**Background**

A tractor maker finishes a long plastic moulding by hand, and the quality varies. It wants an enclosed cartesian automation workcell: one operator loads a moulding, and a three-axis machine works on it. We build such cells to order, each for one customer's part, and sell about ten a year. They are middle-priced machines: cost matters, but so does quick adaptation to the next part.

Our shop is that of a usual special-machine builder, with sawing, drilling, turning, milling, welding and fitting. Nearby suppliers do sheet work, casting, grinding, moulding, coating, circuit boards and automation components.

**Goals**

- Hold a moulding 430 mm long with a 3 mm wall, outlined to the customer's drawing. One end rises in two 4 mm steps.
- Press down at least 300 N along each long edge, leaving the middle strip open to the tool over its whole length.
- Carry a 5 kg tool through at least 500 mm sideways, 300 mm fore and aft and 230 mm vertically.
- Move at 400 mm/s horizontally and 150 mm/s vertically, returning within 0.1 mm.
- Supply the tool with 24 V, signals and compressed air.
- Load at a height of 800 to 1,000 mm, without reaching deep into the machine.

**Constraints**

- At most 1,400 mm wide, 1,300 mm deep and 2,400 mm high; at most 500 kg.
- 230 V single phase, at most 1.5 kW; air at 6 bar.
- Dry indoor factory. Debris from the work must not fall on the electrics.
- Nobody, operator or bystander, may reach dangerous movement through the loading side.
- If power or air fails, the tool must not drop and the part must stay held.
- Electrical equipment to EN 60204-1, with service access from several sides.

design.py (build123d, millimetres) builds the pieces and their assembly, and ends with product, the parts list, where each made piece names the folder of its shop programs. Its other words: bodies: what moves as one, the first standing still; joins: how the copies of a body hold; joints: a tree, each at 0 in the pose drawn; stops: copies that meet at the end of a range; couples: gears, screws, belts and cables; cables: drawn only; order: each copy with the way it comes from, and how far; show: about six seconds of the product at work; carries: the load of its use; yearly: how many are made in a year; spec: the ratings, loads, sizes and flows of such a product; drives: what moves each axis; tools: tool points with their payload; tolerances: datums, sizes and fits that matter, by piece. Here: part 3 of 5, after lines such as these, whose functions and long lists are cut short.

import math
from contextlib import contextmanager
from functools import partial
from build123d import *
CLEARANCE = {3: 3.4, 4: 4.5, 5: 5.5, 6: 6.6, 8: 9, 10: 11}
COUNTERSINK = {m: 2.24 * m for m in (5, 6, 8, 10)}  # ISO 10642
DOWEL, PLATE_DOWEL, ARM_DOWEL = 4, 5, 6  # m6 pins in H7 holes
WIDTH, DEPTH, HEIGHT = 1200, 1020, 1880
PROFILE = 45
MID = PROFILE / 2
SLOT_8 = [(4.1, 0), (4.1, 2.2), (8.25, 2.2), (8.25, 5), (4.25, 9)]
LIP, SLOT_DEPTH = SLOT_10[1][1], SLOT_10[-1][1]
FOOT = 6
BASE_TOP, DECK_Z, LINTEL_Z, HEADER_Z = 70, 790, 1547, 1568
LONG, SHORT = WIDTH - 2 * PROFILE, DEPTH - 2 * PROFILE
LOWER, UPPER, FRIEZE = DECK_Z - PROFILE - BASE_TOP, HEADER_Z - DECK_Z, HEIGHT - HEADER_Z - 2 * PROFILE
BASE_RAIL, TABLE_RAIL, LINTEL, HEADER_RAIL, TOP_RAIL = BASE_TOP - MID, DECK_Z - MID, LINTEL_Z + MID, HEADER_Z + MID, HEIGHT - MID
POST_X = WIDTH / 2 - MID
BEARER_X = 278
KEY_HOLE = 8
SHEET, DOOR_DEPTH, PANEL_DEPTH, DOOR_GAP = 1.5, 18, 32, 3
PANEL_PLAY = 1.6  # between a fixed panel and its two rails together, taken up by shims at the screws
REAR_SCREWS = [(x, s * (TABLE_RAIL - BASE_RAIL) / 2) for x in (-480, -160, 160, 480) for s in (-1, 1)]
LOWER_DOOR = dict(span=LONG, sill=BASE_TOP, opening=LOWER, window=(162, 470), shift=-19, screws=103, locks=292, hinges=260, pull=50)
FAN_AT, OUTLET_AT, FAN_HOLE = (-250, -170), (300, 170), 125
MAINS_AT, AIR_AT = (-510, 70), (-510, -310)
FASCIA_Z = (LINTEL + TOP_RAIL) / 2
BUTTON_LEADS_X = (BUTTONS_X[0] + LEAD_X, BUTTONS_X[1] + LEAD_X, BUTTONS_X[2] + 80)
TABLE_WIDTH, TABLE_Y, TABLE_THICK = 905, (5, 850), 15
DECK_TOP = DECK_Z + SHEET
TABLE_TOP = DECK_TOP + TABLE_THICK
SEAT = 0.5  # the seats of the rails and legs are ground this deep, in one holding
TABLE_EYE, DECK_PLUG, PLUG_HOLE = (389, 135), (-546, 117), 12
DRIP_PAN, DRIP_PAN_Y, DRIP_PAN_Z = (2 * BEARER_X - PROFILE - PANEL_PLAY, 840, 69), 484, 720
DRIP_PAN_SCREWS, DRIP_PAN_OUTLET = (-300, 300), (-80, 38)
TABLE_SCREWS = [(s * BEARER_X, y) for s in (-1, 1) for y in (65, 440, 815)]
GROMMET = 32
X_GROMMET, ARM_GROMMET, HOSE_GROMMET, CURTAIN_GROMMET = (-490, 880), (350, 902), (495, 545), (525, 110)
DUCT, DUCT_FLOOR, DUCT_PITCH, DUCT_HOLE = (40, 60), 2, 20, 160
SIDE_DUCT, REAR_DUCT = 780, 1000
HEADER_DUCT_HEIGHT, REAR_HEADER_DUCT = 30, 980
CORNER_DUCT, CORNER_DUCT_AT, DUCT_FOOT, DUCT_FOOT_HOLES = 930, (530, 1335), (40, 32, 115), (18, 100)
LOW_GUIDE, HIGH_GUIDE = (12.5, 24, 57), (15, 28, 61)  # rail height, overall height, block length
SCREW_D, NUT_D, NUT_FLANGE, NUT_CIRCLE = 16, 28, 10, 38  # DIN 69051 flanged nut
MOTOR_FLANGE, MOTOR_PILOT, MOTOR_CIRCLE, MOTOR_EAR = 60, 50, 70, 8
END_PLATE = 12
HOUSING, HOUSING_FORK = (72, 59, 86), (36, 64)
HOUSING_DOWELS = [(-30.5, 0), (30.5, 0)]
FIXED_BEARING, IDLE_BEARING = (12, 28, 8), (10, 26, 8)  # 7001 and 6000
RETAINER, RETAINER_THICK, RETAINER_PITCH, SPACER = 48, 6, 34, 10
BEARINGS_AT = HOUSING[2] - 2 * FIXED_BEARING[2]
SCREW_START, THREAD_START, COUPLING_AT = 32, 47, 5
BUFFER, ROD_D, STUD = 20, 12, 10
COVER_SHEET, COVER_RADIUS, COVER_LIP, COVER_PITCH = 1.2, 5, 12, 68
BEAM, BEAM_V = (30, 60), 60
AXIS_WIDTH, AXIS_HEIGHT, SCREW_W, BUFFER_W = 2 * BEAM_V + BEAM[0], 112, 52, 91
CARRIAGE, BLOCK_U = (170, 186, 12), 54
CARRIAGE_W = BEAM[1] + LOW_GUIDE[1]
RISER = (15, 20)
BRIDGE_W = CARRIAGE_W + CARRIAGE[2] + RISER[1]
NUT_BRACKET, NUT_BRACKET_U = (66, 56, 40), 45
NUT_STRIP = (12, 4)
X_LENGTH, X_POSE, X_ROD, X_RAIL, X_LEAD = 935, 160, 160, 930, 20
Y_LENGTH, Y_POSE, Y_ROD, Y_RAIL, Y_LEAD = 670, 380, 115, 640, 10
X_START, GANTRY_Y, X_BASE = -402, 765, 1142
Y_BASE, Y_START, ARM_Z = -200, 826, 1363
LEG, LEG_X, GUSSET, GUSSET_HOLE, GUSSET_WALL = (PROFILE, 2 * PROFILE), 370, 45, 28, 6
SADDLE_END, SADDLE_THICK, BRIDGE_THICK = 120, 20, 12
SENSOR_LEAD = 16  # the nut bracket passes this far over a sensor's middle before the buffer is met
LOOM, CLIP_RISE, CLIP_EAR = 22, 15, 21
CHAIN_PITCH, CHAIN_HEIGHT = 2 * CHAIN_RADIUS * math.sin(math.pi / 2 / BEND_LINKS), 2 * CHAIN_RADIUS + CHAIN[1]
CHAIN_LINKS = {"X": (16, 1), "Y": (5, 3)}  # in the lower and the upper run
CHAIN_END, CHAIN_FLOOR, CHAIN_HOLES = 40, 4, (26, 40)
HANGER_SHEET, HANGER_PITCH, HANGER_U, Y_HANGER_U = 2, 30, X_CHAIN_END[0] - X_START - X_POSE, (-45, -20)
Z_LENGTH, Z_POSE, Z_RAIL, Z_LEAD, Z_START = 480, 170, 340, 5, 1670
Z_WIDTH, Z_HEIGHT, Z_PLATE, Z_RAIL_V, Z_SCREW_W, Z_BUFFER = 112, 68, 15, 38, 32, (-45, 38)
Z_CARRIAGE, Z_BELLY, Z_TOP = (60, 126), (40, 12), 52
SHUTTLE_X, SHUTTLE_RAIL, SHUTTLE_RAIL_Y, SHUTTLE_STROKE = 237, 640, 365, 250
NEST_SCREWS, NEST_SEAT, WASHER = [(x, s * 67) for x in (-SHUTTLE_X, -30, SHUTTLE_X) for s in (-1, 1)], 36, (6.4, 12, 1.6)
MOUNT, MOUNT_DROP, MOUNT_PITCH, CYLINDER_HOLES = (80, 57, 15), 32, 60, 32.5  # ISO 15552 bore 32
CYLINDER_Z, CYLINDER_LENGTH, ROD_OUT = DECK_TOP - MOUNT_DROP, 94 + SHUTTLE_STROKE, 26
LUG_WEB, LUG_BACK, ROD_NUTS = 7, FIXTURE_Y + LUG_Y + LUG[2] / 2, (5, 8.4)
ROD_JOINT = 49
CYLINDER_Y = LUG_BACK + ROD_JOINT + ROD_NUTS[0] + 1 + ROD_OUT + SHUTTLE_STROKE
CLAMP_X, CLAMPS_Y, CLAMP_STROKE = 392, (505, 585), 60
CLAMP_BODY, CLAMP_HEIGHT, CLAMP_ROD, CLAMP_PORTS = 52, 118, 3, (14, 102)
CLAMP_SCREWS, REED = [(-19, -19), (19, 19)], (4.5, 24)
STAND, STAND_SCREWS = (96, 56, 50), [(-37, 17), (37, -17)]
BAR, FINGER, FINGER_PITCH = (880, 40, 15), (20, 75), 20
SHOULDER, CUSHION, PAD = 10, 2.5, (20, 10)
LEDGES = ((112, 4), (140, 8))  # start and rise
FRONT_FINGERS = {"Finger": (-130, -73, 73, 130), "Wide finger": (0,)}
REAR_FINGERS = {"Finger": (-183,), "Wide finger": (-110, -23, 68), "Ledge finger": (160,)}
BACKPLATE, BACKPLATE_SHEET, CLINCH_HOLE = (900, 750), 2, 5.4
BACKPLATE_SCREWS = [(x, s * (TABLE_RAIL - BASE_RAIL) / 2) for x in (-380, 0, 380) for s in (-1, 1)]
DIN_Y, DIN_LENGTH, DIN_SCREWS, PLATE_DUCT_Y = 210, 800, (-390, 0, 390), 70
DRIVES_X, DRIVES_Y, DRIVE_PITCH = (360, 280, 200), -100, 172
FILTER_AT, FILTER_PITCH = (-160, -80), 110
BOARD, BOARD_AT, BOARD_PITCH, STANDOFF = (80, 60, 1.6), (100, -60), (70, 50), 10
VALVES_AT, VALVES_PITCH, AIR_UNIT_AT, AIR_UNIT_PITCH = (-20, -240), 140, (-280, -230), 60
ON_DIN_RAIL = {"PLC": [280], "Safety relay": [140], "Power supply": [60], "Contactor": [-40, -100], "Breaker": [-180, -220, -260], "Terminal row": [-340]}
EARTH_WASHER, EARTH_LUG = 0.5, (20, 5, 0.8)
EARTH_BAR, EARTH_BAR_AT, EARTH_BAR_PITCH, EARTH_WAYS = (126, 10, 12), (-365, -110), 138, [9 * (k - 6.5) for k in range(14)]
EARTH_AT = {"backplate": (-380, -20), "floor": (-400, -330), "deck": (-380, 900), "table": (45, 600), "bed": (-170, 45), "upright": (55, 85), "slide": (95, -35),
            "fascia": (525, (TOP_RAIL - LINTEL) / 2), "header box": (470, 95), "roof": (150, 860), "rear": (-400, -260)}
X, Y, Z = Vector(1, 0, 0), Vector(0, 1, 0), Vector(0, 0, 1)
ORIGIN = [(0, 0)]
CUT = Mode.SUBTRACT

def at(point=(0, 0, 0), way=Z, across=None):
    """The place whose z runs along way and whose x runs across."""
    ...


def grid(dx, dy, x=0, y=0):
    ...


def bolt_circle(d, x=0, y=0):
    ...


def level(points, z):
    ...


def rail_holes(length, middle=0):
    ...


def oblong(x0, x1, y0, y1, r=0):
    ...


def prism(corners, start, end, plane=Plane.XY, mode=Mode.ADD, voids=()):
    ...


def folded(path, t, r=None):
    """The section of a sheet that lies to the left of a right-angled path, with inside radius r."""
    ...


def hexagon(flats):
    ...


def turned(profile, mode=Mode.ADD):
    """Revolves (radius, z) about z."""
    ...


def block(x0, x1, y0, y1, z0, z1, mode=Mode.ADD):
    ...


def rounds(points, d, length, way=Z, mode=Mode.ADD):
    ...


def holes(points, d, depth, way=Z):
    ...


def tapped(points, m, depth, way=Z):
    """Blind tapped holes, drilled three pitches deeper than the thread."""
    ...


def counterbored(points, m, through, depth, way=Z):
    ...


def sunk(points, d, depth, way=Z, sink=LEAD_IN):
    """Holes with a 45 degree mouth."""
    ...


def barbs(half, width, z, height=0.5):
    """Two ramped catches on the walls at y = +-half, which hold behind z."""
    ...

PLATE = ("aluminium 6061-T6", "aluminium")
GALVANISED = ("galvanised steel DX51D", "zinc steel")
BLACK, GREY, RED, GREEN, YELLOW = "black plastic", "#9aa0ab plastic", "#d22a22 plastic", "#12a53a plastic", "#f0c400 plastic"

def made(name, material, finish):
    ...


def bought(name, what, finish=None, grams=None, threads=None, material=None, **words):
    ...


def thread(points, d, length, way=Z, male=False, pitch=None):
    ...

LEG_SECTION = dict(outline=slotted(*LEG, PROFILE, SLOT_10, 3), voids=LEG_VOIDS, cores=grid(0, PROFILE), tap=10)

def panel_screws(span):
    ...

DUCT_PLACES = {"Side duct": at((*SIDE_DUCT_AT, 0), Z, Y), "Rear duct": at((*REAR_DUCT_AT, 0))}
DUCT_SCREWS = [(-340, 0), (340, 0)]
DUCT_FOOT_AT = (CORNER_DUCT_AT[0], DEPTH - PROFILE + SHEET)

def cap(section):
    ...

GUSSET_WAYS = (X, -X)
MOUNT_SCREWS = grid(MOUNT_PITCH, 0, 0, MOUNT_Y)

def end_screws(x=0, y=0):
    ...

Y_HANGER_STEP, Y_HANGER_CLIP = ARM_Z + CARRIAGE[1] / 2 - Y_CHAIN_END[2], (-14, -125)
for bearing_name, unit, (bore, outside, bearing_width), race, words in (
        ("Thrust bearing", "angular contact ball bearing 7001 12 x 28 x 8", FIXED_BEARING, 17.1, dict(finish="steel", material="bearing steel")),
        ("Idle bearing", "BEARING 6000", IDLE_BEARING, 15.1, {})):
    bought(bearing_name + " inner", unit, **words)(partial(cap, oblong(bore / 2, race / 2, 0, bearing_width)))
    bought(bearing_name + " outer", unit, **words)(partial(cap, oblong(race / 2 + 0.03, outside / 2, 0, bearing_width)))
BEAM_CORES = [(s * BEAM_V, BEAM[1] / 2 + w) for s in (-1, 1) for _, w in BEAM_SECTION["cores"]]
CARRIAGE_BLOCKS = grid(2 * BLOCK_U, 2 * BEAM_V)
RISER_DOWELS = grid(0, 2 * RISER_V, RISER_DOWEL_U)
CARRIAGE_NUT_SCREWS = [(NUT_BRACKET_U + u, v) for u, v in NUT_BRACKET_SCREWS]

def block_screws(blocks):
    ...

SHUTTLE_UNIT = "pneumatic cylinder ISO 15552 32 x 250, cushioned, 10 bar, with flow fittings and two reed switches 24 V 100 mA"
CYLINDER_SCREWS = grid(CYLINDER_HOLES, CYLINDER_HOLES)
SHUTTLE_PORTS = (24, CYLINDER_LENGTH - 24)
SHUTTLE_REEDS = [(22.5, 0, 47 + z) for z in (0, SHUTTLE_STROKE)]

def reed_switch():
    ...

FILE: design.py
@bought("Shuttle cylinder", SHUTTLE_UNIT, "aluminium", 900,
        thread(CYLINDER_SCREWS, 6, 16) + thread(level(CYLINDER_SCREWS, CYLINDER_LENGTH), 6, 16, -Z), "aluminium")
def make_shuttle_cylinder():
    with BuildPart() as part:
        prism(oblong(-22.5, 22.5, -22.5, 22.5, 5), 0, CYLINDER_LENGTH)
        rounds(ORIGIN, 30, 16, -Z)
        rounds([(-22.5, 0, z) for z in SHUTTLE_PORTS], 12, 16, -X)
        turned([(0, -16), (6.03, -16), (6.03, 20), (9, 20), (9, 35), (16, 35), (16, CYLINDER_LENGTH - 35), (9, CYLINDER_LENGTH - 35),
                (9, CYLINDER_LENGTH - 20), (0, CYLINDER_LENGTH - 20)], CUT)
        holes([(0, 0, z) for z in SHUTTLE_PORTS], 4, 40, -X)
        holes(CYLINDER_SCREWS + level(CYLINDER_SCREWS, CYLINDER_LENGTH - 16), 6, 16)
    return part.part

@bought("Shuttle piston rod", SHUTTLE_UNIT, "chrome", 330, thread(ORIGIN, 10, 22, -Z, True, 1.25), "steel")
def make_shuttle_piston_rod():
    piston = ROD_OUT + SHUTTLE_STROKE + 35
    return cap([(0, -22), (5, -22), (5, 0), (6, 0), (6, piston), (15.97, piston), (15.97, piston + 24), (0, piston + 24)])


@bought("Floating joint", "self-aligning rod coupler M10 x 1.25, 0.7 mm and 4 degrees of float, 2.5 kN", "zinc steel", 210,
        thread(ORIGIN, 10, 20, -Z, True, 1.25) + thread([(0, 0, ROD_JOINT)], 10, 20, -Z, pitch=1.25), "steel")
def make_floating_joint():
    with BuildPart() as part:
        turned([(0, -20), (5, -20), (5, 0), (9, 0), (9, 6), (15, 6), (15, 28), (0, 28)])
        prism(hexagon(19), 28, ROD_JOINT)
        holes([(0, 0, ROD_JOINT)], 10, 20, -Z)
    return part.part


# ---------------------------------------------------------------- clamps
CLAMP_UNIT = "compact pneumatic cylinder 40 x 60, 10 bar, with flow fittings and two reed switches 24 V 100 mA"
CLAMP_REEDS = [(CLAMP_BODY / 2 - REED[0] / 2, 11, z) for z in (32, 28 + CLAMP_STROKE)]  # down and up


@bought("Clamp cylinder", CLAMP_UNIT, "aluminium", 480, thread(CLAMP_SCREWS, 6, 14), "aluminium")
def make_clamp_cylinder():
    half = CLAMP_BODY / 2
    with BuildPart() as part:
        prism(oblong(-half, half, -half, half, 5), 0, CLAMP_HEIGHT)
        with Locations(*level(grid(CLAMP_BODY, 22) + grid(22, CLAMP_BODY), CLAMP_HEIGHT / 2)):
            Box(REED[0], REED[0], CLAMP_HEIGHT, mode=CUT)
        rounds([(half, 0, z) for z in CLAMP_PORTS], 12, 16, X)
        turned([(0, 10), (12, 10), (12, 20), (20, 20), (20, 36 + CLAMP_STROKE), (12, 36 + CLAMP_STROKE), (12, 106), (8.03, 106), (8.03, CLAMP_HEIGHT), (0, CLAMP_HEIGHT)], CUT)
        holes([(0, 0, z) for z in CLAMP_PORTS], 4, half + 16, X)
        holes(CLAMP_SCREWS, 6, 14)
    return part.part


@bought("Clamp piston rod", CLAMP_UNIT, "chrome", 200, thread(ORIGIN, 8, 14, -Z), "steel")
def make_clamp_piston_rod():
    foot = 20 - CLAMP_HEIGHT - CLAMP_ROD
    return cap([(0, foot), (19.97, foot), (19.97, foot + 16), (8, foot + 16), (8, 0), (4, 0), (4, -14), (0, -14)])


@bought("Clamp reed switch", CLAMP_UNIT, BLACK, 4, material="PA6")
def make_clamp_reed_switch():
    return reed_switch()


@made("Cylinder stand", *PLATE)
def make_cylinder_stand():
    length, width, height = STAND
    with BuildPart() as part:
        block(-length / 2, length / 2, -width / 2, width / 2, 0, height)
        counterbored(level(STAND_SCREWS, height), 8, height, 12, -Z)
        counterbored(CLAMP_SCREWS, 6, height, 11)
    return part.part


def finger_screws(fingers):
    return [p for places in fingers.values() for x in places for p in grid(FINGER_PITCH, 0, x)]


def clamp_bar(fingers):
    length, width, thick = BAR
    with BuildPart() as part:
        block(-length / 2, length / 2, -width / 2, width / 2, 0, thick)
        holes(grid(2 * CLAMP_X, 0), CLEARANCE[SHOULDER], thick)
        sunk(level(finger_screws(fingers), thick), CLEARANCE[5], thick, -Z, (COUNTERSINK[5] - CLEARANCE[5]) / 2)
    return part.part


@bought("Shoulder screw", "shoulder screw ISO 7379 10 x 20 M8", "blackened steel", 25, thread(ORIGIN, 8, 13, -Z, True), "steel")
def make_shoulder_screw():
    """It is tightened on the rod's end, and leaves the bar free to tilt between two cushions."""
    neck = BAR[2] + 2 * CUSHION
    with BuildPart() as part:
        turned([(0, -13), (3.4, -13), (4, -12.4), (4, 0), (SHOULDER / 2, 0), (SHOULDER / 2, neck), (8, neck), (8, neck + 6.4), (7.4, neck + 7), (0, neck + 7)])
        prism(hexagon(5), neck + 3, neck + 7, mode=CUT)
    return part.part


@bought("Bar cushion", "polyurethane washer 10 x 18 x 3, 95 Shore A, squeezed to 2.5", "black rubber", 0.6, material="TPU")
def make_bar_cushion():
    return cap(oblong(SHOULDER / 2, 9, 0, CUSHION))


@bought("Finger pad", "rubber buffer 20 x 10 with M6 stud, 45 Shore A, 130 N/mm", "black rubber", 8, thread(ORIGIN, 6, 12, -Z, True), "rubber")
def make_finger_pad():
    return cap([(0, -12), (3, -12), (3, 0), (PAD[0] / 2, 0), (PAD[0] / 2, PAD[1], 2), (0, PAD[1])])  # stops 1 above the empty nest


@made("Front clamp bar", "steel C45", "zinc steel")
def make_front_clamp_bar():
    return clamp_bar(FRONT_FINGERS)


@made("Rear clamp bar", "steel C45", "zinc steel")
def make_rear_clamp_bar():
    return clamp_bar(REAR_FINGERS)


def finger(head, tip, rise=0):
    thick, height = FINGER[0], FINGER[1] - rise
    side = [(head / 2, 0), (head / 2, -34), (tip / 2, -44, 12), (tip / 2, -height, 3)]
    with BuildPart() as part:
        prism(side + [(-c[0], *c[1:]) for c in side[::-1]], -thick / 2, thick / 2)
        tapped(grid(FINGER_PITCH, 0), 5, 17, -Y)
        tapped([(0, -height)], 6, 14, Y)
    return part.part


@made("Finger", "PA6", "#0a2f6b plastic")
def make_finger():
    return finger(40, 32)


@made("Wide finger", "PA6", "#0a2f6b plastic")
def make_wide_finger():
    return finger(56, 48)


@made("Ledge finger", "PA6", "#0a2f6b plastic")
def make_ledge_finger():
    return finger(56, 48, LEDGES[-1][1])


# ---------------------------------------------------------------- electrics and air
def duct(length, top, screws, m, outlet=()):
    half, height = DUCT[0] / 2, top - 1.5
    side = [(half, 0), (half, height - 6), (half - 2, height - 5), (half - 2, height - 2), (half - 1.3, height - 2), (half - 1.3, height),
            (half - 3.3, height), (half - 3.3, height - 6), (half - 1.6, height - 7), (half - 1.6, DUCT_FLOOR)]
    slots = int(length / 2 / DUCT_PITCH - 0.5)
    with BuildPart() as part:
        prism(side + [(-y, z) for y, z in side[::-1]], -length / 2, length / 2, Plane.YZ)
        with Locations(*[(k * DUCT_PITCH, 0, top / 2) for k in range(-slots, slots + 1)]):
            Box(8, 2 * DUCT[0], top - 20, mode=CUT)
        holes(screws, CLEARANCE[m], DUCT_FLOOR)
        if outlet:
            holes([outlet], GROMMET, DUCT_FLOOR)
    return part.part


def duct_lid(length, top):
    half = DUCT[0] / 2
    side = [(half, top), (half, top - 5.5), (half - 1.2, top - 5.5), (half - 1.8, top - 3.5), (half - 1.25, top - 3.5), (half - 1.25, top - 1.5)]
    with BuildPart() as part:
        prism(side + [(-y, z) for y, z in side[::-1]], -length / 2, length / 2, Plane.YZ)
    return part.part


CORNER_DUCT_SCREWS = [(z - CORNER_DUCT_AT[1], 0) for z in (DECK_TOP + DUCT_FOOT_HOLES[1], HEADER_RAIL)]
for duct_name, duct_length, duct_height, *fixing in (
        ("Side duct", SIDE_DUCT, DUCT[1], DUCT_SCREWS, 4, (DUCT_HOLE, 0)), ("Rear duct", REAR_DUCT, DUCT[1], DUCT_SCREWS, 4, (DUCT_HOLE, 0)),
        ("Side header duct", SIDE_DUCT, HEADER_DUCT_HEIGHT, DUCT_SCREWS, 6), ("Rear header duct", REAR_HEADER_DUCT, HEADER_DUCT_HEIGHT, DUCT_SCREWS, 6),
        ("Corner duct", CORNER_DUCT, HEADER_DUCT_HEIGHT, CORNER_DUCT_SCREWS, 6)):
    bought(duct_name, f"slotted wiring duct 40 x {duct_height}, {duct_length} long", GREY, round((duct_height + 15) * duct_length / 250),
           material="PVC")(partial(duct, duct_length, duct_height, *fixing))
    bought(duct_name + " lid", f"lid for wiring duct 40 x {duct_height}, {duct_length} long", GREY, round(0.1 * duct_length),
           material="PVC")(partial(duct_lid, duct_length, duct_height))


@made("Duct foot", *GALVANISED)
def make_duct_foot():
    (width, depth, height), (ahead, up) = DUCT_FOOT, DUCT_FOOT_HOLES
    with BuildPart() as part:
        prism(folded([(-depth, 0), (0, 0), (0, height)], SHEET), -width / 2, width / 2, Plane.YZ)
        holes([(0, -ahead)], CLEARANCE[4], SHEET)
        holes([(0, 0, up)], CLEARANCE[6], SHEET, -Y)
    return part.part


# The membrane that closes round each cable is left out of the grommets' bores
def grommet(grip):
    r = GROMMET / 2
    return cap([(r - 2, -2), (r + 0.8, -2), (r + 0.8, 0), (r, 0), (r, grip), (r + 2, grip), (r + 2, grip + 2), (r - 2, grip + 2)])


@bought("Grommet", "multi-cable membrane grommet IP54 for a 32 mm hole, grip 1.5", "black rubber", 5, material="rubber")
def make_grommet():
    return grommet(SHEET)


@bought("Duct grommet", "multi-cable membrane grommet IP54 for a 32 mm hole, grip 3.5", "black rubber", 6, material="rubber")
def make_duct_grommet():
    return grommet(SHEET + DUCT_FLOOR)


@bought("Lead bush", "snap-in cable bush 8 x 5.5 x 36", BLACK, 1, material="PA6")
def make_lead_bush():
    r, core = KEY_HOLE / 2, PROFILE - 2 * SLOT_DEPTH
    with BuildPart() as part:
        turned([(2.75, -1.5), (4.8, -1.5), (4.8, 0), (r, 0), (r, core), (r + 0.5, core), (r - 0.3, core + 4), (r - 0.3, 36), (2.75, 36)])
        block(-1, 1, -r - 1, r + 1, 5, 36, CUT)
    return part.part


DRIVE_SCREWS = [p for x in DRIVES_X for p in grid(0, DRIVE_PITCH, x, DRIVES_Y)]
UNIT_SCREWS = (DRIVE_SCREWS + grid(0, FILTER_PITCH, *FILTER_AT) + grid(VALVES_PITCH, 0, *VALVES_AT) + grid(AIR_UNIT_PITCH, 0, AIR_UNIT_AT[0], AIR_UNIT_AT[1] + 35)
               + grid(EARTH_BAR_PITCH, 0, *EARTH_BAR_AT) + [(x, PLATE_DUCT_Y) for x, _ in DUCT_SCREWS])
CLINCH_NUTS = UNIT_SCREWS + [(x, DIN_Y) for x in DIN_SCREWS]


@made("Backplate", *GALVANISED)
def make_backplate():
    with BuildPart() as part:
        prism(oblong(-BACKPLATE[0] / 2, BACKPLATE[0] / 2, -BACKPLATE[1] / 2, BACKPLATE[1] / 2, 5), -BACKPLATE_SHEET, 0)
        holes(BACKPLATE_SCREWS, CLEARANCE[6], BACKPLATE_SHEET, -Z)
        holes(CLINCH_NUTS, CLINCH_HOLE, BACKPLATE_SHEET, -Z)
        holes([EARTH_AT["backplate"]], CLEARANCE[4], BACKPLATE_SHEET, -Z)
        holes(grid(*BOARD_PITCH, *BOARD_AT), 4.2, BACKPLATE_SHEET, -Z)
    return part.part


@bought("Earth lock washer", "serrated lock washer DIN 6798 A 4.3", "zinc steel", 0.2, material="steel")
def make_earth_lock_washer():
    return cap(oblong(2.15, 4, 0, EARTH_WASHER))


@bought("Earth lug", "crimp ring terminal M4 for 2.5 mm2", "tin", 1.2, material="copper")
def make_earth_lug():
    length, barrel, thick = EARTH_LUG
    with BuildPart() as part:
        rounds(ORIGIN, 8.5, thick)
        block(-2, 2, 0, length / 2, 0, thick)
        rounds([(0, length, barrel / 2 + 0.2)], barrel, 12, -Y)
        holes(ORIGIN, 4.3, thick)
    return part.part


@bought("Earth bar", "earth terminal bar, 14 ways, 4 mm2", "brass", 120, material="brass")
def make_earth_bar():
    length, width, height = EARTH_BAR
    with BuildPart() as part:
        block(-length / 2, length / 2, -width / 2, width / 2, 0, height)
        block(-EARTH_BAR_PITCH / 2 - 6, EARTH_BAR_PITCH / 2 + 6, -width / 2, width / 2, 0, 2)
        holes([(x, 0, height) for x in EARTH_WAYS], 3.2, 6, -Z)
        holes(grid(EARTH_BAR_PITCH, 0), CLEARANCE[4], 2)
    return part.part


@bought("DIN rail", "top-hat rail EN 60715 35 x 7.5, 800 long", "zinc steel", 280, material="steel")
def make_din_rail():
    side = [(13.5, 0), (13.5, 6.5), (17.5, 6.5), (17.5, 7.5), (12.5, 7.5), (12.5, 1)]
    with BuildPart() as part:
        prism(side + [(-y, z) for y, z in side[::-1]], -DIN_LENGTH / 2, DIN_LENGTH / 2, Plane.YZ)
        holes([(x, 0) for x in DIN_SCREWS], CLEARANCE[4], 1)
    return part.part


def din_device(width, height, depth):
    """A housing with a row of terminals on each shoulder, which clips on an EN 60715 rail."""
    with BuildPart() as part:
        block(-width / 2, width / 2, -height / 2, height / 2, 7.5, 0.7 * depth)
        block(-width / 2, width / 2, 14 - height / 2, height / 2 - 14, 7.5, depth)
        for s in (-1, 1):
            prism([(s * 17.55, 7.5), (s * 17.55, 6.5), (s * 17, 6.5), (s * 17.8, 3), (s * 18.8, 3), (s * 18.8, 7.5)], -width / 2, width / 2, Plane.YZ)
        count = int(width // 12)
        holes([((k - (count - 1) / 2) * 12, s * (height / 2 - 7), 0.7 * depth) for k in range(count) for s in (-1, 1)], 5.5, 4, -Z)
    return part.part


DIN_DEVICES = {"PLC": ("PLC 24 V 30 W, 32 inputs, 24 outputs, 3 pulse axes", (180, 90, 83), 750),
               "Safety relay": ("safety controller 24 V 5 W, category 3, response 10 ms, with two-hand input, instant and delayed outputs 2 A", (68, 100, 115), 350),
               "Power supply": ("DIN rail power supply 230 V to 24 V 5 A 120 W", (40, 125, 113), 600),
               "Contactor": ("contactor 3 pole 230 V 25 A, coil 24 V", (45, 78, 90), 480),
               "Breaker": ("circuit breaker 2 pole 230 V (16 A drives, 4 A logic, 4 A control)", (36, 84, 75), 220),
               "Terminal row": ("terminal blocks 4 mm2 230 V 32 A with six earth blocks, row of 12", (76, 56, 48), 140)}
for device, (unit, device_size, device_grams) in DIN_DEVICES.items():
    bought(device, unit, YELLOW if device == "Safety relay" else GREY, device_grams, material="PA6")(partial(din_device, *device_size))

DRIVE = (55, 156, 150)


@bought("Servo drive", "AC servo drive 230 V 400 W, 2.8 A rated, 8.4 A peak, with quick stop input, braking resistor, dynamic brake and STO", "#55585e plastic", 1000, material="PC")
def make_servo_drive():
    width, height, depth = DRIVE
    with BuildPart() as part:
        block(-width / 2, width / 2, -height / 2, height / 2, 0, depth)
        block(-width / 2, width / 2, -DRIVE_PITCH / 2 - 7, DRIVE_PITCH / 2 + 7, 0, 2)
        for x, y, length in ((-14, 25, 44), (-14, -40, 36), (14, 15, 40), (14, -45, 22)):
            block(x - 6, x + 6, y - length / 2, y + length / 2, depth, depth + 12)
        with Locations(*[(-width / 2, 0, 15 + 12 * k) for k in range(6)]):
            Box(16, height, 6, mode=CUT)
        holes(grid(0, DRIVE_PITCH), CLEARANCE[4], 2)
    return part.part


@bought("Mains filter", "mains filter 230 V 16 A", "zinc steel", 350, material="steel")
def make_mains_filter():
    with BuildPart() as part:
        prism(oblong(-28, 28, -45, 45, 4), 0, 45)
        block(-12, 12, -FILTER_PITCH / 2 - 7, FILTER_PITCH / 2 + 7, 0, 2)
        holes(grid(0, FILTER_PITCH), CLEARANCE[4], 2)
    return part.part


VALVES_X = (-45, -15, 15, 45)  # front clamp, rear clamp, shuttle, tool
VALVE_PORTS = [[(x + side, z) for z in (14, 30)[:cylinders] for side in (-7, 7)] for x, cylinders in zip(VALVES_X, (2, 2, 1))] + [[(VALVES_X[3], 14)]]
MANIFOLD = "manifold of four 5/3 exhaust-centre solenoid valves 24 V 1 W on double pilot check blocks, 8 bar, with silencers, two with twin outlets"


@bought("Valve manifold", MANIFOLD, "aluminium", 1080, material="aluminium")
def make_valve_manifold():
    """The pilot check block under each valve shuts both hoses whenever the valve is off or the supply is dumped."""
    with BuildPart() as part:
        block(-63, 63, -30, 30, 0, 40)
        block(-VALVES_PITCH / 2 - 7, VALVES_PITCH / 2 + 7, -12, 12, 0, 2)
        for x in VALVES_X:
            block(x - 10, x + 10, -30, 25, 40, 58)
            block(x - 9, x + 9, -65, 25, 58, 84)
        rounds([(x, 30, z) for valve in VALVE_PORTS for x, z in valve], 11, 12, Y)
        holes(grid(VALVES_PITCH, 0), CLEARANCE[4], 2)
    return part.part


@bought("Air service unit", "filter regulator G1/4 10 bar with gauge and solenoid soft-start and dump valve 24 V 2 W", GREY, 450, material="aluminium")
def make_air_service_unit():
    with BuildPart() as part:
        block(-40, 40, -20, 20, 0, 50)
        block(-38, 38, 20, 43, 0, 2)
        rounds([(0, -20, 28)], 36, 70, -Y)
        rounds([(0, 20, 28)], 30, 40, Y)
        rounds([(0, 0, 50)], 38, 16)
        holes(grid(AIR_UNIT_PITCH, 0, 0, 35), CLEARANCE[4], 2)
    return part.part


def grille(depth):
    half = FAN_HOLE / 2
    with BuildPart() as part:
        prism(oblong(-half - 12, half + 12, -half - 12, half + 12, 5), -6, 0)
        block(-half, half, -half, half, 0, depth)
        barbs(half, 30, SHEET, 0.65)
        block(1.5 - half, half - 1.5, 1.5 - half, half - 1.5, -3, depth, CUT)
        with Locations(*[(0, 12 * k, -4) for k in range(-4, 5)]):
            Box(FAN_HOLE - 10, 7, 6, mode=CUT)
        if depth > 30:
            rounds([(0, 0, depth)], 50, 30, -Z)
            block(-half, half, -4, 4, depth - 4, depth)
    return part.part


@bought("Filter fan", "snap-in filter fan 150 x 150, 24 V 8 W, 55 m3/h", GREY, 450, material="ABS")
def make_filter_fan():
    return grille(60)


@bought("Outlet filter", "snap-in outlet filter 150 x 150", GREY, 140, material="ABS")
def make_outlet_filter():
    return grille(20)


@bought("Cable gland", "GLAND M16", "white plastic")
def make_cable_gland():
    with BuildPart() as part:
        turned([(0, -8), (8, -8), (8, 0), (7.6, 0), (7.6, 5.5), (10.6, 5.5), (10.6, 19), (7.6, 25), (0, 25)])
        prism(hexagon(19), 0, 3.5)
        holes([(0, 0, -8)], 10, 33)
    return part.part


@bought("Air inlet", "bulkhead push-in fitting 8 mm, M16 x 1.5", "nickel", 30, thread(ORIGIN, 16, 18, -Z, True, 1.5), "brass")
def make_air_inlet():
    with BuildPart() as part:
        rounds([(0, 0, 12)], 16, 30, -Z)
        prism(hexagon(19), 0, 6)
        holes([(0, 0, 12)], 8.1, 30, -Z)
    return part.part


@made("Brake board", "FR4", "green")
def make_brake_board():
    with BuildPart() as part:
        block(-BOARD[0] / 2, BOARD[0] / 2, -BOARD[1] / 2, BOARD[1] / 2, 0, BOARD[2])
        holes(grid(*BOARD_PITCH), 3.2, BOARD[2])
    return part.part


@bought("Standoff", f"STANDOFF M3x{STANDOFF}")
def make_standoff():
    return cap(oblong(1.5, 2.1, 0, STANDOFF))


# ---------------------------------------------------------------- fasteners
CAP_HEAD = {3: (5.5, 2.5), 4: (7, 3), 5: (8.5, 4), 6: (10, 5), 8: (13, 6), 10: (16, 8)}  # diameter, key
BUTTON_HEAD = {4: (7.6, 2.5), 5: (9.5, 3), 6: (10.5, 4), 8: (14, 5), 10: (17.5, 6)}


def make_screw(kind, d, length):
    tip = min(0.12 * d, 0.6)
    if kind == "Cap":
        (head, key), top = CAP_HEAD[d], d
        crown = [(d / 2, 0), (head / 2, 0), (head / 2, 0.9 * d), (0.45 * head, top)]
    elif kind == "Button":
        (head, key), top = BUTTON_HEAD[d], 0.55 * d
        crown = [(d / 2, 0), (head / 2, 0), (head / 2, 0.15 * top), (0.45 * head, 0.4 * top), (0.6 * key, top)]
    else:
        key, top = BUTTON_HEAD[d][1], 0
        crown = [(d / 2, -0.62 * d), (1.12 * d, 0)]
    with BuildPart() as part:
        turned([(0, -length), (d / 2 - tip, -length), (d / 2, tip - length), *crown, (0, top)])
        prism(hexagon(key), top - 0.4 * d, top, mode=CUT)
    return part.part


def screw(kind, d, length):
    name, standard = f"{kind} screw M{d}x{length}", {"Cap": "ISO4762", "Button": "ISO7380", "Countersunk": "ISO10642"}[kind]
    bought(name, f"{standard} M{d}x{length}")(partial(make_screw, kind, d, length))
    return name


def make_nut(d, flats, height):
    with BuildPart() as part:
        prism(hexagon(flats), 0, height)
        holes(ORIGIN, d, height)
    return part.part


for nut_name, unit, nut_height in zip(("Rod back nut", "Rod nut"), ("ISO4035 M10x1.25", "ISO4032 M10x1.25"), ROD_NUTS):
    bought(nut_name, unit)(partial(make_nut, 10, 16, nut_height))


@bought("Bulkhead nut", "ISO4035 M16x1.5")
def make_bulkhead_nut():
    return make_nut(16, 24, 8)


@bought("Lock nut M4", "flanged nylon-insert nut M4", "zinc steel", 1.3, thread(ORIGIN, 4, 5.7), "steel")
def make_lock_nut_m4():
    with BuildPart() as part:
        turned([(0, 0), (5, 0), (5, 0.8), (3.3, 1.4), (3.3, 5.7), (0, 5.7)])
        prism(hexagon(7), 0, 4.2)
        holes(ORIGIN, 4, 5.7)
    return part.part


@bought("Lock nut M6", "ISO7040 M6")
def make_lock_nut_m6():
    with BuildPart() as part:
        prism(hexagon(10), 0, 5.2)
        turned([(0, 5.2), (4.7, 5.2), (4, 7), (0, 7)])
        holes(ORIGIN, 6, 7)
    return part.part


@bought("Clinch nut", "CLINCH M4")
def make_clinch_nut():
    return cap([(2, -0.9), (CLINCH_HOLE / 2, -0.9), (CLINCH_HOLE / 2, 0), (3.95, 0), (3.95, 2), (2, 2)])


@bought("Washer M6", "ISO7089 M6")
def make_washer_m6():
    return cap(oblong(WASHER[0] / 2, WASHER[1] / 2, 0, WASHER[2]))


@bought("Panel shim", "shim washer 6.4 x 18, picked to fit from 1 to 2 thick", "zinc steel", 3, material="steel")
def make_panel_shim():
    return cap(oblong(WASHER[0] / 2, 9, 0, PANEL_PLAY))


# The leaf spring that keeps a hammer nut where it was put is left out
def make_hammer_nut(m, lip, neck, span, thick):
    """The profile's face is z = 0 and its slot runs along x; the nut drops in and takes a quarter turn."""
    with BuildPart() as part:
        turned([(m / 2, -1), (neck / 2, -1), (neck / 2, -lip), (span / 2, -lip), (span / 2, -lip - thick), (m / 2, -lip - thick)])
        for s in (-1, 1):
            block(s * (neck / 2 + 0.05), s * span, -span, span, -lip - thick, 0, CUT)
    return part.part


for slot_width, nut_size, sizes in ((10, (LIP, 9.7, 19, 5), (6, 8)), (8, (SLOT_8[1][1], 7.9, 13.8, 4), (4, 6))):
    for size in sizes:
        bought(f"Hammer nut {slot_width} M{size}", f"self-holding toothed hammer nut M{size} for slot {slot_width}", "zinc steel", slot_width - 5,
               thread([(0, 0, -1)], size, nut_size[0] + nut_size[3] - 1, -Z), "steel")(partial(make_hammer_nut, size, *nut_size))


def make_dowel(d, length):
    r, tip = d / 2, d / 10
    return cap([(0, 0), (r - tip, 0), (r, tip), (r, length - tip), (r - tip, length), (0, length)])


DOWELS = {"Dowel": (DOWEL, 16), "Plate dowel": (PLATE_DOWEL, 20), "Riser dowel": (PLATE_DOWEL, 40), "Arm dowel": (ARM_DOWEL, 24)}
for dowel_name, dowel_size in DOWELS.items():
    bought(dowel_name, "ISO2338 {}x{}".format(*dowel_size))(partial(make_dowel, *dowel_size))


# ---------------------------------------------------------------- assembly, in the order of the work
# Cap screws are class 12.9. On the axes, the shuttle and the clamps every thread in metal takes medium thread locker.
PLACES, BODIES, ORDER = {}, {"cabinet": []}, []
JOINS, JOINTS, STOPS, COUPLES, DRIVES, CABLES = [], [], [], [], [], []
RAILS, SENSORS, CLIPS, EARTHS, CHAINS = {}, {}, {}, {}, {}


def numbers(vector):
    return [round(value, 3) for value in vector]


class Stage:
    """Where the fitter works: a frame of coordinates, the body being built and its list of steps."""

    def __init__(self, frame=Location(), body="cabinet", steps=ORDER):
        self.frame, self.body, self.steps = frame, body, steps

    def on(self, place=Location(), body=None):
        return Stage(self.frame * place, body or self.body, self.steps)

    def point(self, point=(0, 0, 0)):
        return (self.frame * Pos(Vector(point))).position

    def way(self, way):
        return numbers(self.point(way) - self.point())

    def copies(self, name, *places):
        names = []
        for place in places or [Location()]:
            PLACES.setdefault(name, []).append(self.frame * place)
            names.append(f"{name}-{len(PLACES[name])}")
        BODIES.setdefault(self.body, []).extend(names)
        return names

    def put(self, copies, way=None, travel=40, path=None, turn=None):
        step = {"put": copies}
        if path:
            step["path"] = [self.way(move) for move in path]
        elif way:
            step.update({"from": self.way(way), "travel": travel})
        if turn:
            step["turn"] = {"at": numbers(self.point(turn[0])), "axis": self.way(way), "angle": turn[1]}
        self.steps.append(step)
        return copies

    def fit(self, name, *places, join=None, **move):
        copies = self.put(self.copies(name, *places), **move)
        JOINS.extend([copy, *join] for copy in copies if join)
        return copies[0]

    def screws(self, size, points, way=Z, then=None):
        travel = size[2] + 8
        return self.fit(screw(*size), *[at(p, way) for p in points], way=way, travel=travel, path=then and [way * (size[2] + 1), *then])

    def nuts(self, name, points, way=Z):
        return self.fit(name, *[at(p, way) for p in points], way=way, travel=12)

    def dowels(self, name, points, host, way=Z):
        """Pins that stand half on each side of a joint."""
        length = DOWELS[name][1]
        return self.fit(name, *[at(Vector(p) - way * length / 2, way) for p in points], way=way, travel=length + 15, join=(host, "press"))

    def hammer_nuts(self, points, way, along, m=6, slot=10):
        for point in points:
            self.fit(f"Hammer nut {slot} M{m}", at(point, way, along), way=way, travel=28, turn=(point, 90))

    @contextmanager
    def aside(self, name, way=None, travel=100, path=None):
        """A group that is built on the bench and then brought in."""
        name, steps = f"{name} {sum(map(len, PLACES.values()))}", []
        yield Stage(self.frame, self.body, steps)
        self.steps.append({"group": name, "steps": steps})
        self.put(["@" + name], way, travel, path)

    def joint(self, name, kind, moves, way, span=None, ends=(), **words):
        JOINTS.append({"name": name, "type": kind, "on": self.body, "moves": moves, "at": numbers(self.point()), "axis": self.way(way), **words})
        if span:
            JOINTS[-1]["range"] = sorted(span)
            STOPS.extend({"joint": name, "at": end, "between": list(pair)} for end, pair in zip(span, ends))


CELL = Stage()
WALLS = {name: at(foot, inward, Z.cross(inward)) for name, foot, inward in (
    ("front", (0, 0, 0), Y), ("left", (-WIDTH / 2, DEPTH / 2, 0), X), ("right", (WIDTH / 2, DEPTH / 2, 0), -X), ("rear", (0, DEPTH, 0), -Y))}
SPANS = {"front": LONG, "left": SHORT, "right": SHORT, "rear": LONG}
X_AXIS = at((X_START, GANTRY_Y, X_BASE))
Y_AXIS = at((Y_BASE, Y_START, ARM_Z), X, -Y)
Z_AXIS = at((Y_BASE + BRIDGE_W + BRIDGE_THICK + Z_PLATE, Y_START - Y_POSE, Z_START), X, -Z)
FASCIA_FACE = at((0, PROFILE, FASCIA_Z), -Y)
PLATE_FACE = at((BACKPLATE_SHEET - LONG / 2, DEPTH / 2, (BASE_RAIL + TABLE_RAIL) / 2), X)
REAR_FACE = WALLS["rear"] * Pos(0, BASE_TOP + LOWER / 2, -SHEET)
TOOL_ARM = Z_AXIS * at((Z_POSE, Z_CARRIAGE[1] / 2, 0), Y, -X)
SHEET_SCREW = ("Button", 6, 12)


def frame_rail(wall, name, z, mullion=None, cbore=-Y, way=None):
    """A rail with a screw in each end, whose head runs in the slot of a post."""
    half = (LONG if "Side" not in name else SHORT) / 2
    copy = wall.fit(name, at((half, z, MID), -X, cbore), way=way, travel=LONG)
    for s in (-1, 1):
        wall.screws(("Button", 10, 30), [(s * (half + LIP), z, MID)], X * s)
    if mullion:
        wall.fit(mullion, at((0, z + MID, MID), Y), way=Y)
        mullion_screw(wall, z, -Y)
    return copy


def mullion_screw(wall, z, way):
    wall.screws(("Cap", 10, 50), [Vector(0, z, MID) + way * (MID - SLOT_DEPTH)], way)


def slide_rail(side, name, z, **words):
    with CELL.on(WALLS[side]).aside("rail", Y, HEIGHT - z + 50) as wall:
        RAILS[side, z] = frame_rail(wall, name, z, **words)


def fit_earth(face, name, sheet=0):
    """A lug on a stud of its own, on bare metal; its lead leaves along y."""
    top = [(0, 0, EARTH_WASHER + EARTH_LUG[2])]
    if sheet:
        face.screws(("Button", 4, 10), [(0, 0, -sheet)], -Z)
    face.nuts("Earth lock washer", ORIGIN)
    face.nuts("Earth lug", [(0, 0, EARTH_WASHER)])
    if sheet:
        face.nuts("Lock nut M4", top)
    else:
        face.screws(("Button", 4, 10), top)
    EARTHS[name] = [face.body, *[face.point((0, k * EARTH_LUG[0], 3.2)) for k in (1, 2)]]


def fixed_panel(side, name, sill, height):
    """It stands on its lower flange, and is shimmed to the upper rail."""
    wall, low = CELL.on(WALLS[side]), sill == BASE_TOP
    rows = [([Vector(x, z, MID) for x in panel_screws(SPANS[side])], way, gap) for z, way, gap in ((sill, Y, 0), (sill + height, -Y, PANEL_PLAY))]
    for points, way, _ in rows:
        wall.hammer_nuts(points, way, X)
    with wall.on(Pos(0, sill + (height - PANEL_PLAY) / 2)).aside("panel", -Z, 60) as bench:
        bench.fit(name)
        fit_earth(bench.on(at((SPANS[side] / 2 - DOOR_GAP - SHEET, 0, MID), -X, -Y if low else Z)), side if low else side + " header", SHEET)
        if side == "rear":
            bench.fit("Earth bar", Pos(0, 0, SHEET), way=Z)
            bench.screws(("Button", 4, 10), grid(EARTH_BAR_PITCH, 0), -Z)
            bench.nuts("Lock nut M4", level(grid(EARTH_BAR_PITCH, 0), SHEET + 2))
    for points, way, gap in rows:
        if gap:
            wall.fit("Panel shim", *[at(p, way) for p in points], way=Z)
        wall.screws(SHEET_SCREW, [p + way * (SHEET + gap) for p in points], way, then=[Z * 60, Y * (height + 80)])


def screw_pan(rows):
    """A pan's flanges: the first lies against its rail, the second is shimmed to it."""
    for (points, way), gap in zip(rows, (0, PANEL_PLAY)):
        if gap:
            CELL.fit("Panel shim", *[at(p, way) for p in points], way=Z)
        CELL.screws(SHEET_SCREW, [Vector(p) + way * (SHEET + gap) for p in points], way)


def build_base():
    corners = grid(2 * POST_X, DEPTH - PROFILE, 0, DEPTH / 2)
    CELL.fit("Levelling foot", *[Pos(p) for p in corners])
    for x, y in corners:
        RAILS[x > 0, y > MID] = CELL.fit("Rear post" if y > MID else "Front post", Pos(x, y, FOOT), way=Z)
    slide_rail("front", "Long door rail", BASE_RAIL, mullion="Lower mullion")
    for side, name in (("left", "Side rail"), ("right", "Side rail"), ("rear", "Long rail")):
        slide_rail(side, name, BASE_RAIL)
    rows = [([(x, y, BASE_RAIL) for x in panel_screws(LONG)], way) for y, way in ((PROFILE, Y), (DEPTH - PROFILE, -Y))]
    for points, way in rows:
        CELL.hammer_nuts(points, way, X)
    with CELL.on(Pos(0, (DEPTH - PANEL_PLAY) / 2, BASE_RAIL - MID)).aside("floor", Z, HEIGHT) as bench:
        bench.fit("Floor pan")
        fit_earth(bench.on(Pos(*EARTH_AT["floor"], SHEET)), "floor", SHEET)
    screw_pan(rows)
    for side in ("left", "right"):
        slide_rail(side, "Side door rail", TABLE_RAIL, mullion="Upper mullion")
        fixed_panel(side, "Side panel", BASE_TOP, LOWER)
    build_backplate()
    with CELL.aside("table frame", Z, HEIGHT - TABLE_RAIL + 50) as bench:
        RAILS["rear", TABLE_RAIL] = frame_rail(bench.on(WALLS["rear"]), "Rear table rail", TABLE_RAIL, "Upper mullion")
        for s in (-1, 1):
            with bench.aside("bearer", X * s, 350) as bearer:
                frame_rail(bearer.on(Pos(s * BEARER_X + POST_X, 0) * WALLS["left"]), "Side rail", TABLE_RAIL)
        front = frame_rail(bench.on(WALLS["front"]), "Front table rail", TABLE_RAIL, cbore=Y, way=X)
        bench.fit("Lead bush", *[at((x, PROFILE - SLOT_DEPTH, TABLE_RAIL), -Y) for x in BUTTON_LEADS_X], way=Y, travel=55, join=(front, "snap"))
    mullion_screw(CELL.on(WALLS["front"]), TABLE_RAIL, Y)
    hang_doors("front", "Lower door", "Lower window", LOWER_DOOR)
    rear = CELL.on(REAR_FACE)
    rear.hammer_nuts(level(REAR_SCREWS, SHEET), -Z, X)
    with rear.aside("rear panel", -Z) as bench:
        sheet = bench.fit("Rear panel")
        fit_earth(bench.on(Pos(*EARTH_AT["rear"], SHEET)), "rear", SHEET)
        for name, place in (("Filter fan", FAN_AT), ("Outlet filter", OUTLET_AT)):
            bench.fit(name, Pos(place), way=-Z, travel=70, join=(sheet, "snap"))
        for name, place in (("Cable gland", MAINS_AT), ("Air inlet", AIR_AT)):
            bench.fit(name, at(place, -Z), way=-Z)
            bench.fit("Bulkhead nut", Pos(*place, SHEET), way=Z)
    rear.screws(SHEET_SCREW, REAR_SCREWS, -Z)


def build_backplate():
    wall = CELL.on(PLATE_FACE)
    wall.hammer_nuts(level(BACKPLATE_SCREWS, -BACKPLATE_SHEET), Z, X)
    with wall.aside("backplate", path=[Z * 20, Y * HEIGHT]) as bench:
        plate = bench.fit("Backplate")
        bench.fit("Clinch nut", *[at(p, -Z) for p in level(CLINCH_NUTS, -BACKPLATE_SHEET)], way=-Z, join=(plate, "press"))
        board = bench.on(Pos(*BOARD_AT, STANDOFF - BACKPLATE_SHEET))
        board.fit("Standoff", *[Pos(*p, -STANDOFF) for p in grid(*BOARD_PITCH)], way=-Z, join=(plate, "press"))
        board.fit("Brake board", way=Z)
        board.screws(("Cap", 3, 8), level(grid(*BOARD_PITCH), BOARD[2]))
        din = bench.fit("DIN rail", Pos(0, DIN_Y), way=Z)
        bench.screws(("Button", 4, 6), [(x, DIN_Y, 1) for x in DIN_SCREWS])
        trunking = bench.fit("Side duct", Pos(0, PLATE_DUCT_Y), way=Z)
        bench.fit("Servo drive", *[Pos(x, DRIVES_Y) for x in DRIVES_X], way=Z)
        for name, place in (("Mains filter", FILTER_AT), ("Valve manifold", VALVES_AT), ("Air service unit", AIR_UNIT_AT), ("Earth bar", EARTH_BAR_AT)):
            bench.fit(name, Pos(place), way=Z)
        bench.screws(("Button", 4, 8), level(UNIT_SCREWS, 2))
        fit_earth(bench.on(at(EARTH_AT["backplate"], Z, -X)), "backplate", BACKPLATE_SHEET)
        for name, places in ON_DIN_RAIL.items():
            bench.fit(name, *[Pos(x, DIN_Y) for x in places], way=Z, join=(din, "snap"))
        bench.fit("Side duct lid", Pos(0, PLATE_DUCT_Y), way=Z, join=(trunking, "snap"))
    wall.screws(SHEET_SCREW, BACKPLATE_SCREWS, then=[Z * 200, Y * HEIGHT])


PAN_PLACE = Pos(-PANEL_PLAY / 2, DRIP_PAN_Y, DRIP_PAN_Z)
PAN_OUTLET = (DRIP_PAN_OUTLET[0], DRIP_PAN[1] / 2, DRIP_PAN_OUTLET[1])

def build_table():
    rows = [([(s * (BEARER_X - MID), DRIP_PAN_Y + y, TABLE_RAIL) for y in DRIP_PAN_SCREWS], X * -s) for s in (-1, 1)]
    for points, way in rows:
        CELL.hammer_nuts(points, way, Y)
    with CELL.on(PAN_PLACE).aside("drip pan", Z, HEIGHT - DRIP_PAN_Z + 20) as bench:
        sheet = bench.fit("Drip pan")
        bench.fit("Grommet", at(PAN_OUTLET, -Y), way=-Y, join=(sheet, "snap"))
    screw_pan(rows)
    CELL.hammer_nuts(level(TABLE_SCREWS, DECK_Z), Z, Y, 8)
    with CELL.on(Pos(0, 0, DECK_Z)).aside("deck", Z, HEIGHT - DECK_Z + 20) as bench:
        deck = bench.fit("Deck")
        fit_earth(bench.on(at(EARTH_AT["deck"], -Z)), "deck", SHEET)
        bench.fit("Grommet", *[Pos(p) for p in (X_GROMMET, ARM_GROMMET, HOSE_GROMMET, CURTAIN_GROMMET)], way=Z, join=(deck, "snap"))
        bench.fit("Blanking plug", Pos(DECK_PLUG), way=Z, join=(deck, "snap"))
        foot = bench.on(Pos(*DUCT_FOOT_AT, SHEET))
        foot.fit("Duct foot", way=Z)
        foot.screws(("Button", 4, 10), [(0, -DUCT_FOOT_HOLES[0], SHEET)])
        foot.nuts("Lock nut M4", [(0, -DUCT_FOOT_HOLES[0], -SHEET)], -Z)
        for name, place in DUCT_PLACES.items():
            run = bench.on(place * Pos(0, 0, SHEET))
            trunking = run.fit(name, way=Z)
            run.screws(("Button", 4, 10), level(DUCT_SCREWS, DUCT_FLOOR))
            run.nuts("Lock nut M4", level(DUCT_SCREWS, -SHEET), -Z)
            run.fit("Duct grommet", Pos(DUCT_HOLE, 0, -SHEET), path=[Z * 20, Z * 60], join=(deck, "snap"))
            run.fit(name + " lid", way=Z, join=(trunking, "snap"))
    with CELL.aside("table", Z, HEIGHT - DECK_Z + 80) as bench:
        bench.fit("Table", Pos(0, 0, DECK_TOP))
        fit_earth(bench.on(at((*EARTH_AT["table"], DECK_TOP), -Z, -X)), "table")
        with bench.aside("shuttle cylinder", -Z) as unit:
            tube = unit.on(at((0, CYLINDER_Y, CYLINDER_Z), Y))
            barrel, rod, *_ = tube.put(tube.copies("Shuttle cylinder") + tube.on(body="shuttle").copies("Shuttle piston rod", Pos(0, 0, -ROD_OUT - SHUTTLE_STROKE))
                                       + tube.copies("Shuttle reed switch", *[Pos(p) for p in SHUTTLE_REEDS]))
            nose = unit.on(at((0, CYLINDER_Y, CYLINDER_Z), -Y))  # held by its front flange alone, so that its length is free
            nose.fit("Cylinder mount", way=Z, travel=320)
            nose.screws(("Cap", 6, 20), level(CYLINDER_SCREWS, MOUNT[2] - 7))
            unit.on(body="shuttle").fit("Rod back nut", at((0, LUG_BACK + ROD_JOINT, CYLINDER_Z), Y), way=-Y)
            unit.on(body="shuttle").fit("Floating joint", at((0, LUG_BACK, CYLINDER_Z), Y), way=-Y)
        bench.screws(("Countersunk", 6, 25), level(MOUNT_SCREWS, TABLE_TOP))
        for s in (-1, 1):
            leg = bench.on(Pos(s * LEG_X, GANTRY_Y, TABLE_TOP - SEAT))
            leg.fit("Gantry leg", way=Z)
            leg.screws(("Cap", 10, 35), level(LEG_SECTION["cores"], SEAT - TABLE_THICK), -Z)
            for way in GUSSET_WAYS:
                fit_gusset(leg.on(at((way + Y) * MID, Z, way)))
    CELL.screws(("Countersunk", 8, 25), level(TABLE_SCREWS, TABLE_TOP))
    CELL.on(Pos(0, CYLINDER_Y, CYLINDER_Z)).joint("shuttle", "slide", "shuttle", Y, (0, SHUTTLE_STROKE), [(rod, barrel)] * 2,
                                                  after={"rear clamp": CLAMP_STROKE})  # the PLC waits for both clamps' upper switches
    DRIVES.append({"joint": "shuttle", "by": [barrel, rod], "rated": 410, "peak": 410, "speed": 250})


def fit_gusset(corner):
    corner.hammer_nuts([(0, 0, GUSSET_HOLE)], X, Z, 8)
    corner.fit("Gusset", path=[Z * 2, X * 40])
    corner.screws(("Cap", 8, 16), [(GUSSET_HOLE, 0, GUSSET_WALL)], then=[(X + Z) * 35])
    corner.screws(("Cap", 8, 16), [(GUSSET_WALL, 0, GUSSET_HOLE)], X, then=[(X + Z) * 35])


def fit_rail(seat, name, length, size, screw_length):
    seat.fit(name, way=Z)
    seat.screws(("Cap", 4, screw_length), [(u, 0, size[0] - 5.3) for u in rail_holes(length)])


def fit_buffer(stage, point, way, rod=0):
    if rod:
        stage.fit("Long buffer rod" if rod == X_ROD else "Short buffer rod", at(point, way), way=way, travel=14)
    return stage.fit("Buffer", at(Vector(point) + way * rod, way), way=way, travel=12)


def fit_screw(line, axis, nut_place, carrier, carrier_place):
    """The ball screw with its nut, fixed bearings and coupling, laid in from the open side."""
    with line.aside(axis + " screw", Y, 120) as fixed:
        turning, nut = fixed.on(body=axis + " screw"), fixed.on(nut_place, axis + " carriage")
        spindle, ball_nut_copy = fixed.put(turning.copies(axis + " ball screw") + nut.copies(axis + " ball nut"))
        nut.put(fixed.on(body=nut.body).copies(carrier, carrier_place), Z, X_LENGTH)
        nut.screws(("Cap", 5, 20), level(bolt_circle(NUT_CIRCLE), -NUT_FLANGE), -Z)
        with fixed.aside("fixed bearing", -Z) as head:
            housing = head.fit("Bearing housing")
            for z in (BEARINGS_AT, BEARINGS_AT + FIXED_BEARING[2]):
                head.put(head.copies("Thrust bearing outer", Pos(0, 0, z)) + turning.copies("Thrust bearing inner", Pos(0, 0, z)), Z)
            head.fit("Bearing retainer", Pos(0, 0, HOUSING[2]), way=Z)
            head.screws(("Cap", 4, 14), level(grid(RETAINER_PITCH, RETAINER_PITCH), HOUSING[2] + RETAINER_THICK))
        turning.fit("Bearing spacer", Pos(0, 0, BEARINGS_AT - SPACER), way=-Z, travel=75)
        turning.fit("Bearing lock nut", at((0, 0, BEARINGS_AT - SPACER), -Z), way=-Z, travel=65)
        coupling = turning.fit("Coupling", Pos(0, 0, COUPLING_AT), way=-Z, travel=50, join=(spindle, "clamp"))
    line.fit("Dowel", *[Pos(*p, -8) for p in HOUSING_DOWELS], way=-Z, join=(housing, "press"))  # m6 in H7, drawn at nominal size
    return spindle, ball_nut_copy, coupling


def fit_motor(line, axis, motor, clock, lead, speed, spindle, nut, coupling):
    flange = line.on(Pos(0, 0, -END_PLATE) * Rot(0, 0, clock))
    stator, shaft = flange.put(flange.copies(motor + " stator") + flange.on(body=axis + " screw").copies(motor + " rotor"), -Z)
    flange.screws(("Cap", 5, 30), level(bolt_circle(MOTOR_CIRCLE), -MOTOR_EAR), -Z)
    JOINS.append([coupling, shaft, "clamp"])
    line.joint(axis + " screw", "hinge", axis + " screw", -Z if axis == "X" else Z)
    COUPLES.append({"follows": axis + " screw", "drive": axis, "ratio": 360 / lead, "between": [spindle, nut], "unit": True})
    thrust = 2 * math.pi * 1270 * 0.9 / lead  # 1.27 Nm through a ball screw
    DRIVES.append({"joint": axis, "by": [stator, shaft], "rated": int(thrust), "peak": int(3 * thrust), "speed": speed, "brake": motor == "Brake servo"})


def fit_idle_end(module, axis, name, length, screw_w, spindle, buffer, rod=0):
    journal = module.on(at((length, 0, screw_w), X))
    turning = journal.on(body=axis + " screw")
    _, inner = journal.put(journal.copies("Idle bearing outer") + turning.copies("Idle bearing inner"), Z)
    JOINS.append([inner, spindle, "press"])  # the journal is ground to k5 and drawn at its nominal size
    turning.fit("Circlip", Pos(0, 0, IDLE_BEARING[2]), way=Z, travel=10, join=(spindle, "snap"))
    with module.aside("idle end", X, rod + 40) as bench:
        end = bench.on(at((length, 0, 0), X))
        end.fit(name)
        return fit_buffer(end, buffer, -Z, rod)


def build_long_axis(module, axis, length, pose, rail_length, lead, rods, clock):
    carriage, line = module.on(Pos(pose, 0), axis + " carriage"), module.on(at((0, 0, SCREW_W), X))
    first, last = rods[0] + BUFFER + CARRIAGE[0] / 2, length - rods[1] - BUFFER - CARRIAGE[0] / 2
    module.fit("Motor plate", at(way=-X, across=-Y))
    for s in (1, -1):
        module.fit(axis + " beam", at((0, s * BEAM_V, BEAM[1] / 2), X), way=X)
        module.screws(("Cap", 8, 20), [(7 - END_PLATE, v, w) for v, w in BEAM_CORES if v * s > 0], -X)
        if s > 0:
            SENSORS[axis] = [(u, BEAM_V - BEAM[0] / 2, BEAM[1] - BEAM[0] / 2) for u in (first + NUT_BRACKET_U + SENSOR_LEAD, last + CARRIAGE[0] / 2 - SENSOR_LEAD)]
            module.hammer_nuts(SENSORS[axis], -Y, X, 4, 8)
            module.fit("Limit sensor", *[at(p, -Y) for p in SENSORS[axis]], way=-Y)
            module.screws(("Cap", 4, 12), [Vector(p) - Y * 5 for p in SENSORS[axis]], -Y)
        seat = module.on(Pos(length / 2, s * BEAM_V, BEAM[1]))
        seat.fit(axis + " nut strip", Pos(0, 0, -SLOT_8[1][1] - NUT_STRIP[1] / 2), way=X, travel=length)
        fit_rail(seat, axis + " rail", rail_length, LOW_GUIDE, 14)
    for u in (-BLOCK_U, BLOCK_U):
        carriage.fit("Guide block", *[Pos(u, s * BEAM_V, BEAM[1]) for s in (-1, 1)], way=X, travel=length - pose + 100)
    nut_place = Pos(0, 0, pose + NUT_BRACKET_U)
    train = fit_screw(line, axis, nut_place, "Nut bracket", nut_place)
    near = fit_buffer(module, (0, 0, BUFFER_W), X, rods[0])
    far = fit_idle_end(module, axis, "Idle plate", length, SCREW_W, train[0], (0, BUFFER_W), rods[1])
    module.screws(("Cap", 8, 20), [(length + END_PLATE - 7, v, w) for v, w in BEAM_CORES], X)
    fit_motor(line, axis, "Servo", clock, lead, 500, *train)
    plate, top = carriage.fit("Carriage plate", Pos(0, 0, CARRIAGE_W), way=Z), CARRIAGE_W + CARRIAGE[2]
    carriage.screws(("Cap", 4, 12), level(block_screws(CARRIAGE_BLOCKS), top - 5))
    carriage.screws(("Cap", 5, 20), level(CARRIAGE_NUT_SCREWS, top - 5.5))
    carriage.dowels("Riser dowel", level(RISER_DOWELS, top + RISER[1] / 2), plate)
    fit_cover(module, axis, length, AXIS_HEIGHT)
    sense = 1 if axis == "X" else -1
    module.on(Pos(pose, 0, SCREW_W)).joint(axis, "slide", carriage.body, X * sense, (sense * (first - pose), sense * (last - pose)), [(plate, near), (plate, far)])


def fit_cover(module, axis, length, height):
    module.fit(axis + " cover", at((length / 2, 0, height + COVER_SHEET), -Z), way=Z)
    module.screws(("Button", 4, 8), level(grid(length + END_PLATE, COVER_PITCH, length / 2), height + COVER_SHEET))


def fit_clip(face, name, sheet=0):
    face.fit("Loom clip", way=Z)
    face.screws(("Button", 4, 10), [(0, 0, 2)])
    if sheet:
        face.nuts("Lock nut M4", [(0, 0, -sheet)], -Z)
    CLIPS[name] = face.point((0, CLIP_EAR, CLIP_RISE))


def fit_chain(end, axis, fixed_body):
    """end lies between the screws of the moving end, its x pointing away from the bend."""
    lower, upper = CHAIN_LINKS[axis]
    chain = CHAINS[axis] = end.on(Pos(-upper * CHAIN_PITCH - CHAIN_HOLES[0], 0, -CHAIN_HEIGHT), fixed_body)
    chain.put(chain.copies(axis + " chain lower run") + chain.on(body=end.body).copies(axis + " chain upper run"), Z, 200)
    chain.screws(("Button", 4, 6), level(end_screws(lower * CHAIN_PITCH + CHAIN_HOLES[0]), -SHEET), -Z)
    if axis == "X":
        end.fit("Cable hanger", way=Z)
    else:
        with end.aside("hanger", Z) as bench:
            bench.fit("Y cable hanger")
            fit_clip(bench.on(at((*Y_HANGER_CLIP, Y_HANGER_STEP + HANGER_SHEET), Z, -Y)), "hanger", HANGER_SHEET)
    end.screws(("Button", 4, 6), level(end_screws(), HANGER_SHEET))
